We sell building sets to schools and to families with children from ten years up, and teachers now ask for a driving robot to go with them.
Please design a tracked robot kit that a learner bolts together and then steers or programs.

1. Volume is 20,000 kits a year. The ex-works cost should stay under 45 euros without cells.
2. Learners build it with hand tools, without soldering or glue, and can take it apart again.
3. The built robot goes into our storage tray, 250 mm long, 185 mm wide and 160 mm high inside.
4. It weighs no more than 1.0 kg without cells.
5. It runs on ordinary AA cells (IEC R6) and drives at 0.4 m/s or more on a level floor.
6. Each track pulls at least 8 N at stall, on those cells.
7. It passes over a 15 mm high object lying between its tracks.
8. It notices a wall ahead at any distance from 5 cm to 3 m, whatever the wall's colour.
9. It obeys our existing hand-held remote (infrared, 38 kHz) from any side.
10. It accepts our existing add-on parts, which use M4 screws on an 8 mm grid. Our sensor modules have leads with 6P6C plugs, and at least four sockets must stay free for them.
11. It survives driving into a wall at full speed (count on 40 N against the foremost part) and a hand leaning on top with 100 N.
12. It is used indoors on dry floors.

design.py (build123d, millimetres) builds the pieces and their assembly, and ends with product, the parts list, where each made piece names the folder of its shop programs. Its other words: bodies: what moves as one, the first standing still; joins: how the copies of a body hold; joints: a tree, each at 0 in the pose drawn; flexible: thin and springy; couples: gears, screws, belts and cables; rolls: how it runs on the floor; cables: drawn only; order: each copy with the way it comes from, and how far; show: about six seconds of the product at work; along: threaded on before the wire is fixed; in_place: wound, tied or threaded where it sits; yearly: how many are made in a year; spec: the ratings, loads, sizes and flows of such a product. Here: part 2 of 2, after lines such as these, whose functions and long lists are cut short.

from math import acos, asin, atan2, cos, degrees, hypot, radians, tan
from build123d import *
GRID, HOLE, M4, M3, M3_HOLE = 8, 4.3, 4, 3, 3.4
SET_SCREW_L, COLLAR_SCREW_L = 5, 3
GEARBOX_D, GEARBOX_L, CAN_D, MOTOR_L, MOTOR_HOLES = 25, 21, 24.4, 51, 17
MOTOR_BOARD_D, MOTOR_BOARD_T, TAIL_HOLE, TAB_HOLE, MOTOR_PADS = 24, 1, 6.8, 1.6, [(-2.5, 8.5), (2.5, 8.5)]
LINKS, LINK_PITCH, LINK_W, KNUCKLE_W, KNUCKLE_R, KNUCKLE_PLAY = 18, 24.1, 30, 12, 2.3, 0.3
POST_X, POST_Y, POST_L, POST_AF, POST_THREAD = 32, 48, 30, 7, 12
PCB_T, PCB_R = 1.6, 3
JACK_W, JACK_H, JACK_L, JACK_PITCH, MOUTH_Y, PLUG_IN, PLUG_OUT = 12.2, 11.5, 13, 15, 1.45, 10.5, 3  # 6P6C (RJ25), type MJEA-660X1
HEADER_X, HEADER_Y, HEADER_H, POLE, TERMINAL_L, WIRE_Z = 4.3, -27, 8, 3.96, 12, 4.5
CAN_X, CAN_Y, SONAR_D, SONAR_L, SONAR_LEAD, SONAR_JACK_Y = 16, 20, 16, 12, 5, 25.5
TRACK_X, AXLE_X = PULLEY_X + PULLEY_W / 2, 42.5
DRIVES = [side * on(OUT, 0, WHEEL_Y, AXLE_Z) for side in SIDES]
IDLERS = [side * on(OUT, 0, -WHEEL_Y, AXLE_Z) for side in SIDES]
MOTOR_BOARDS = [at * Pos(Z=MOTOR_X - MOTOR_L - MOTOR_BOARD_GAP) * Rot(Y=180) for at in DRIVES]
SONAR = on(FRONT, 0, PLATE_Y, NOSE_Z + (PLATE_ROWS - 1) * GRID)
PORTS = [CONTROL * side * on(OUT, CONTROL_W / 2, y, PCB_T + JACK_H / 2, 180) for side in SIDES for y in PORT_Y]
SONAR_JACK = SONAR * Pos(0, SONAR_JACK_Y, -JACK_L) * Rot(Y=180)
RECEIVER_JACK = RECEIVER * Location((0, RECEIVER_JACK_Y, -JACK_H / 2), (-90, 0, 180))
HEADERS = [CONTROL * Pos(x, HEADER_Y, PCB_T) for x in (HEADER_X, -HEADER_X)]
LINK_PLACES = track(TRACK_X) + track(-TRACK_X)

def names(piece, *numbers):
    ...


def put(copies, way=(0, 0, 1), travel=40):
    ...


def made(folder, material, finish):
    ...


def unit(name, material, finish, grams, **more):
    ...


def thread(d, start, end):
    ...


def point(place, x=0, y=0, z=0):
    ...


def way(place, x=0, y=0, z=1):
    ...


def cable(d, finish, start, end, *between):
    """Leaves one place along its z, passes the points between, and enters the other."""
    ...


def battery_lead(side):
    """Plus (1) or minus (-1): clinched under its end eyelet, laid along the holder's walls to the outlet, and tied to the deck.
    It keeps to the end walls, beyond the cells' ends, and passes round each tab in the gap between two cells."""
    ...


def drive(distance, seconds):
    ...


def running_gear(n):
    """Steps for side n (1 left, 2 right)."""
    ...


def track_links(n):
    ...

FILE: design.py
def tracks(n):
    """The loop is pinned together on the table, then stretched over its pulleys."""
    first, *rest = track_links(n)
    links = [put([f"Track link-{k}"], way(LINK_PLACES[k - 1]), 20) for k in rest]
    return [{"group": f"track {n}", "steps": [{"put": [f"Track link-{first}"]}, *links, put(names("Track pin", *track_links(n)), way(DRIVES[n - 1]))]},
            put([f"@track {n}"], way(DRIVES[n - 1]))]


DOWN, AHEAD, BACK, LEFT = (0, 0, -1), (0, -1, 0), (0, 1, 0), (1, 0, 0)
BLUE, PROFILE, STRIP = "#0a9fd0 anodised", "aluminium 6063-T6", "aluminium 5052-H32"

SPRING_WIRE, RIVET = "spring steel", "nylon push rivet 4 mm, grip 3.6"
HARD_STRIP = "aluminium 7075-T6"  # the thin sensor plate takes the blow when the robot runs into a wall
GEARMOTOR, BEARING = "gearmotor 25GA-370, long shaft, 9 V 155 rpm, 0.34 N m and 1 A at stall", "flanged ball bearing MF84ZZ 4x8x3"
WHEELS = {"left drive": DRIVES[0], "right drive": DRIVES[1], "left idler": IDLERS[0], "right idler": IDLERS[1]}
LILAC, TRANSDUCER = "#c9c2e8 plastic", "ultrasonic transducer 16 mm 40 kHz"
PLUG_END = Pos(0, MOUTH_Y, PLUG_OUT)
POLES = [at * Location((x, -TERMINAL_L - 1, WIRE_Z), (90, 0, 0)) for at in HEADERS for x in (POLE / 2, -POLE / 2)]
TAILS = [at * Pos(x, y, MOTOR_BOARD_T) for at in MOTOR_BOARDS for x, y in MOTOR_PADS]

product = {
    "name": "Tracked robot kit",
    "yearly": 20000,
    "pieces": {  # without the six cells and the hand-held remote, which are not on the robot
        "Cross beam": made("cross_beam", PROFILE, BLUE),
        "Side beam": made("side_beam", PROFILE, BLUE),
        "Nose beam": made("nose_beam", PROFILE, BLUE),
        "Sensor plate": made("sensor_plate", HARD_STRIP, BLUE),
        "Motor bracket": made("motor_bracket", STRIP, BLUE),
        "Pulley": made("pulley", PROFILE, BLUE),
        "Hub": made("hub", "aluminium 6061-T6", "aluminium"),
        "Collar": made("collar", "stainless steel 303", "stainless steel"),
        "Axle": made("axle", "stainless steel 304", "stainless steel"),
        "Track link": made("track_link", "silicone", "black rubber"),
        "Track pin": made("track_pin", "stainless steel 304", "stainless steel"),
        "Deck": made("deck", "acrylic", "clear"),
        "Battery holder": made("battery_holder", "ABS", "black plastic"),
        "Link spring": {**made("link_spring", SPRING_WIRE, "nickel"), "flexible": True},
        "End spring": {**made("end_spring", SPRING_WIRE, "nickel"), "flexible": True},
        "Controller board": made("controller_board", "FR4", "black plastic"),
        "Sonar board": made("sonar_board", "FR4", "black plastic"),
        "Receiver board": made("receiver_board", "FR4", "black plastic"),
        "Motor board": made("motor_board", "FR4", "black plastic"),
        "Motor": unit(GEARMOTOR, "steel", "zinc steel", 85, threads=[thread(M3, (x, 0, 0), (x, 0, -6.5)) for x in (-MOTOR_HOLES / 2, MOTOR_HOLES / 2)]),
        "Motor shaft": unit(GEARMOTOR, "steel", "stainless steel", 3),
        "Bearing outer ring": unit(BEARING, "steel", "stainless steel", 0.5),
        "Bearing inner ring": unit(BEARING, "steel", "stainless steel", 0.2),
        "Post": unit("nylon hexagon standoff M4 x 30", "PA6", "#ece6d2 plastic", 1.2,
                     threads=[thread(M4, (0, 0, 0), (0, 0, POST_THREAD)), thread(M4, (0, 0, POST_L), (0, 0, POST_L - POST_THREAD))]),
        "Spacer ring": unit("nylon spacer 4 x 7 x 2", "PA6", "white plastic", 0.1),
        "Board spacer": unit("nylon spacer 3.2 x 6 x 4", "PA6", "white plastic", 0.1),
        "Snap rivet": unit(f"body of a {RIVET}", "PA6", "black plastic", 0.1, flexible=True),  # its two legs spring
        "Rivet pin": unit(f"locking pin of a {RIVET}", "PA6", "black plastic", 0.1),
        "Cable tie": unit("nylon cable tie 2.5 mm", "PA6", "black plastic", 0.1),
        "Eyelet": unit("battery contact eyelet 3 mm, dished head 7, nickel-plated brass", "brass C260", "nickel", 0.2, set=True),
        "Jack": unit("6P6C modular jack, side entry, latch up, two pegs", "PBT-GF30", "black plastic", 2),
        "Upright jack": unit("6P6C modular jack, top entry, two pegs", "PBT-GF30", "black plastic", 2),
        "Modular plug": unit("6P6C modular plug of a flat cable", "PC", "clear", 1),
        "Motor header": unit("pin header 2-pole 3.96 mm 5 A", "PA6", "#e2d3b4 plastic", 0.6),
        "Terminal plug": unit("screw terminal plug 2-pole 3.96 mm 5 A", "PA6", "#f0702c plastic", 2),
        "Power socket": unit("DC barrel socket 5.5 x 2.1, 3 A", "PBT-GF30", "black plastic", 1.5),
        "Power plug": unit("DC barrel plug 5.5 x 2.1, 3 A", "PVC", "black plastic", 3),
        "Transducer": unit(TRANSDUCER, "PA6", "black plastic", 1),
        "Transducer can": unit(TRANSDUCER, "aluminium", "aluminium", 1),
        "Infrared eye": unit("infrared receiver 38 kHz 5 V", "epoxy", "black plastic", 0.3),
        **{name: {"bought": f"ISO7380 M4x{length} with locking patch", "finish": "nickel"}
           for name, length in (("Plate screw", 8), ("Bracket screw", 12), ("Frame screw", 14), ("Hub screw", 14), ("Deck screw", 16))},
        **{name: {"bought": f"ISO7380 M4x{length}", "finish": "nickel"}
           for name, length in (("Holder screw", 12), ("Post screw", 12), ("Beam bolt", 22), ("Frame bolt", 25))},
        **{name: {"bought": "ISO10511 M4"} for name in ("Axle lock nut", "Frame nut", "Holder nut")},
        **{name: {"bought": "ISO4032 M4"} for name in ("Axle nut", "Deck nut")},
        "Hub washer": {"bought": "NYLON M4"},  # the hub is pushed home against it, in line with the idler
        "Motor screw": {"bought": "ISO10642 M3x8 with locking patch"},
        "Board screw": {"bought": "ISO7045 M3x14"},
        "Board nut": {"bought": "ISO10511 M3"},
        "Set screw": {"bought": f"ISO4026 M3x{SET_SCREW_L} with locking patch"},
        "Collar screw": {"bought": f"ISO4026 M3x{COLLAR_SCREW_L} with locking patch"},
    },
    "bodies": {
        "frame": ["Cross beam-1"],
        **{f"{side} drive": [f"Motor shaft-{n}", f"Hub-{n}", f"Set screw-{n}", f"Pulley-{n}", *names("Hub screw", 2 * n - 1, 2 * n)]
           for n, side in ((1, "left"), (2, "right"))},
        **{f"{side} idler": [f"Pulley-{n + 2}", *names("Bearing outer ring", 2 * n - 1, 2 * n)] for n, side in ((1, "left"), (2, "right"))},
    },
    "joins": [
        *[[f"Bearing outer ring-{k}", f"Pulley-{(k + 5) // 2}", "press"] for k in range(1, 5)],
        *[[f"Track pin-{k}", f"Track link-{k}", "press"] for k in range(1, 2 * LINKS + 1)],
        *[[f"Motor board-{n}", f"Motor-{n}", "solder"] for n in (1, 2)],
        # The contact legs of the jacks and of the infrared eye are soldered through their boards, but left undrawn
        *[[part, "Controller board-1", "solder"] for part in (*names("Jack", *range(1, 9)), *names("Motor header", 1, 2), "Power socket-1")],
        *[[part, "Sonar board-1", "solder"] for part in ("Upright jack-1", *names("Transducer", 1, 2))],
        *[[part, "Receiver board-1", "solder"] for part in ("Jack-9", "Infrared eye-1")],
        *[[f"Modular plug-{k}", jack, "snap"] for k, jack in enumerate(("Jack-1", "Jack-2", "Upright jack-1", "Jack-9"), 1)],
        # These three plugs are gripped by the contact springs inside them, and pull off by hand
        *[[f"Terminal plug-{n}", f"Motor header-{n}", "press"] for n in (1, 2)],
        ["Power plug-1", "Power socket-1", "press"],
        *[[f"Snap rivet-{n}", "Sensor plate-1", "snap"] for n in (1, 2)],
        *[[f"Rivet pin-{n}", f"Snap rivet-{n}", "press"] for n in (1, 2)],
        *[[f"Eyelet-{k}", "Battery holder-1", "stake"] for k in range(1, 8)],
        *[[f"Eyelet-{k}", f"Link spring-{k}", "stake"] for k in range(1, 6)],
        ["Eyelet-7", "End spring-1", "stake"],
        ["Cable tie-1", "Deck-2", "tie"],
    ],
    "joints": [{"name": name, "type": "hinge", "on": "frame", "moves": name, "at": point(at, z=TRACK_X), "axis": LEFT} for name, at in WHEELS.items()],
    # Each track, named by its first link, turns the idler with the drive pulley
    "couples": [{"follows": f"{side} idler", "drive": f"{side} drive", "between": [f"Pulley-{n + 2}", f"Pulley-{n}"],
                 "belt": f"Track link-{track_links(n)[0]}"} for n, side in ((1, "left"), (2, "right"))],
    "order": [
        {"put": ["Cross beam-1"]}, *running_gear(1), *running_gear(2),
        {"group": "controller", "steps": [
            {"put": ["Controller board-1"]}, put([*names("Jack", *range(1, 9)), *names("Motor header", 1, 2), "Power socket-1"])]},
        {"group": "lower deck", "steps": [
            {"put": ["Deck-1"]}, put(names("Post", 1, 2, 3, 4)), put(names("Post screw", 1, 2, 3, 4), DOWN),
            put(["Nose beam-1"], DOWN), put(names("Deck screw", 1, 2)), put(names("Deck nut", 1, 2), DOWN),
            put(names("Board spacer", 1, 2, 3, 4)), put(["@controller"]),
            put(names("Board screw", 1, 2, 3, 4)), put(names("Board nut", 1, 2, 3, 4), DOWN)]},
        put(["@lower deck"]), put([*names("Frame bolt", 1, 2), *names("Beam bolt", 1, 2)]), put(names("Frame nut", 1, 2, 3, 4), DOWN, 15),
        put(["Terminal plug-1"], AHEAD, 20), put(["Terminal plug-2"], AHEAD, 20), put(names("Modular plug", 1, 2), LEFT, 15),
        {"group": "battery", "steps": [
            {"put": ["Battery holder-1"]}, put([*names("Link spring", 1, 2, 3, 4, 5), "End spring-1"]),
            put(names("Eyelet", 1, 3, 5), BACK, 10), put(names("Eyelet", 2, 4, 6), AHEAD, 10), put(["Eyelet-7"], BACK, 10)]},
        {"group": "receiver", "steps": [{"put": ["Receiver board-1"]}, put(["Infrared eye-1"]), put(["Jack-9"], DOWN)]},
        {"group": "upper deck", "steps": [
            {"put": ["Deck-2"]}, put(["@battery"]), put(names("Holder screw", 1, 2)), put(names("Holder nut", 1, 2), DOWN), {"put": ["Cable tie-1"], "in_place": "tied"},
            put(names("Post", 5, 6)), put(names("Post screw", 9, 10), DOWN), put(["@receiver"]), put(names("Post screw", 11, 12))]},
        put(["@upper deck"]), put(names("Post screw", 5, 6, 7, 8)), put(["Modular plug-4"], BACK, 15), put(["Power plug-1"], BACK, 20),
        {"group": "sonar", "steps": [
            {"put": ["Sonar board-1"]}, *[put([f"Transducer-{n}", f"Transducer can-{n}"], AHEAD) for n in (1, 2)],
            put(["Upright jack-1"], BACK), put(["Modular plug-3"], BACK)]},
        put(["Sensor plate-1"], AHEAD), put(names("Plate screw", 1, 2), AHEAD), put(["@sonar"], AHEAD),
        put(names("Snap rivet", 1, 2), AHEAD), put(names("Rivet pin", 1, 2), AHEAD),
        *tracks(1), *tracks(2),
    ],

    "cables": [
        # Six-core flat cables, contact 1 to contact 1, drawn round
        cable(3.6, "black rubber", SONAR_JACK * PLUG_END, PORTS[0] * PLUG_END, (1, -70, 129), (8, -62, 137), (17, -55, 135), (22, -56, 125),
              (21, -66, 117), (16, -80, 111), (17, -90, 101), (19, -85, 87), (24, -75, 77), (36, -72, 72), (45, -67, 71), (44, -57, 75)),
        cable(3.6, "black rubber", RECEIVER_JACK * PLUG_END, PORTS[1] * PLUG_END, (0, 52, 121), (1, 55, 110), (3, 46, 101), (10, 27, 91),
              (22, 4, 91), (38, -17, 90), (47, -27, 81), (43, -38, 76)),
        # Motor wires
        cable(1.6, LILAC, POLES[0], TAILS[2], (13, -89, 72), (19, -81, 69), (31, -74, 68), (39, -78, 68), (37, -87, 68),
              (30, -88, 60), (21, -76, 50)),
        cable(1.6, "black rubber", POLES[1], TAILS[3], (10, -91, 76), (19, -81, 72), (31, -74, 70), (41, -78, 70), (39, -89, 69),
              (32, -89, 58), (24, -68, 48), (24, -58, 36), (19, -60, 28), (14, -63, 30), (19, -59, 36)),
        cable(1.6, LILAC, POLES[2], TAILS[0], (-12, -87, 71), (-22, -89, 71), (-31, -89, 74), (-38, -90, 65), (-29, -90, 59), (-17, -78, 56),
              (-14, -20, 56), (-14, 24, 59), (-17, 52, 53)),
        cable(1.6, "black rubber", POLES[3], TAILS[1], (-10, -82, 72), (-15, -88, 68), (-16, -88, 61), (-15, -78, 54),
              (-15, -20, 54), (-17, 24, 58), (-20, 55, 51)),
        battery_lead(1), battery_lead(-1),
    ],
    "rolls": {"along": AHEAD, "wheels": [["left drive", "Pulley-1"], ["right drive", "Pulley-2"]], "driven_by": "left drive"},  # on the tracks' lower runs
    "show": [{"light": True, "seconds": 0.5}, drive(300, 3), drive(100, 2.5)],
    "spec": {"size": [220, 160, 130], "volts": 9, "loads": [
        *[{"joint": f"{side} drive", "newton_metres": 0.34} for side in ("left", "right")],
        {"on": "Sonar board-1", "newtons": 40, "way": BACK, "at": point(SONAR, y=CAN_Y, z=PCB_T)},  # into a wall at full speed
        {"on": "Battery holder-1", "newtons": 100, "way": DOWN}]},  # a hand that leans on it
}
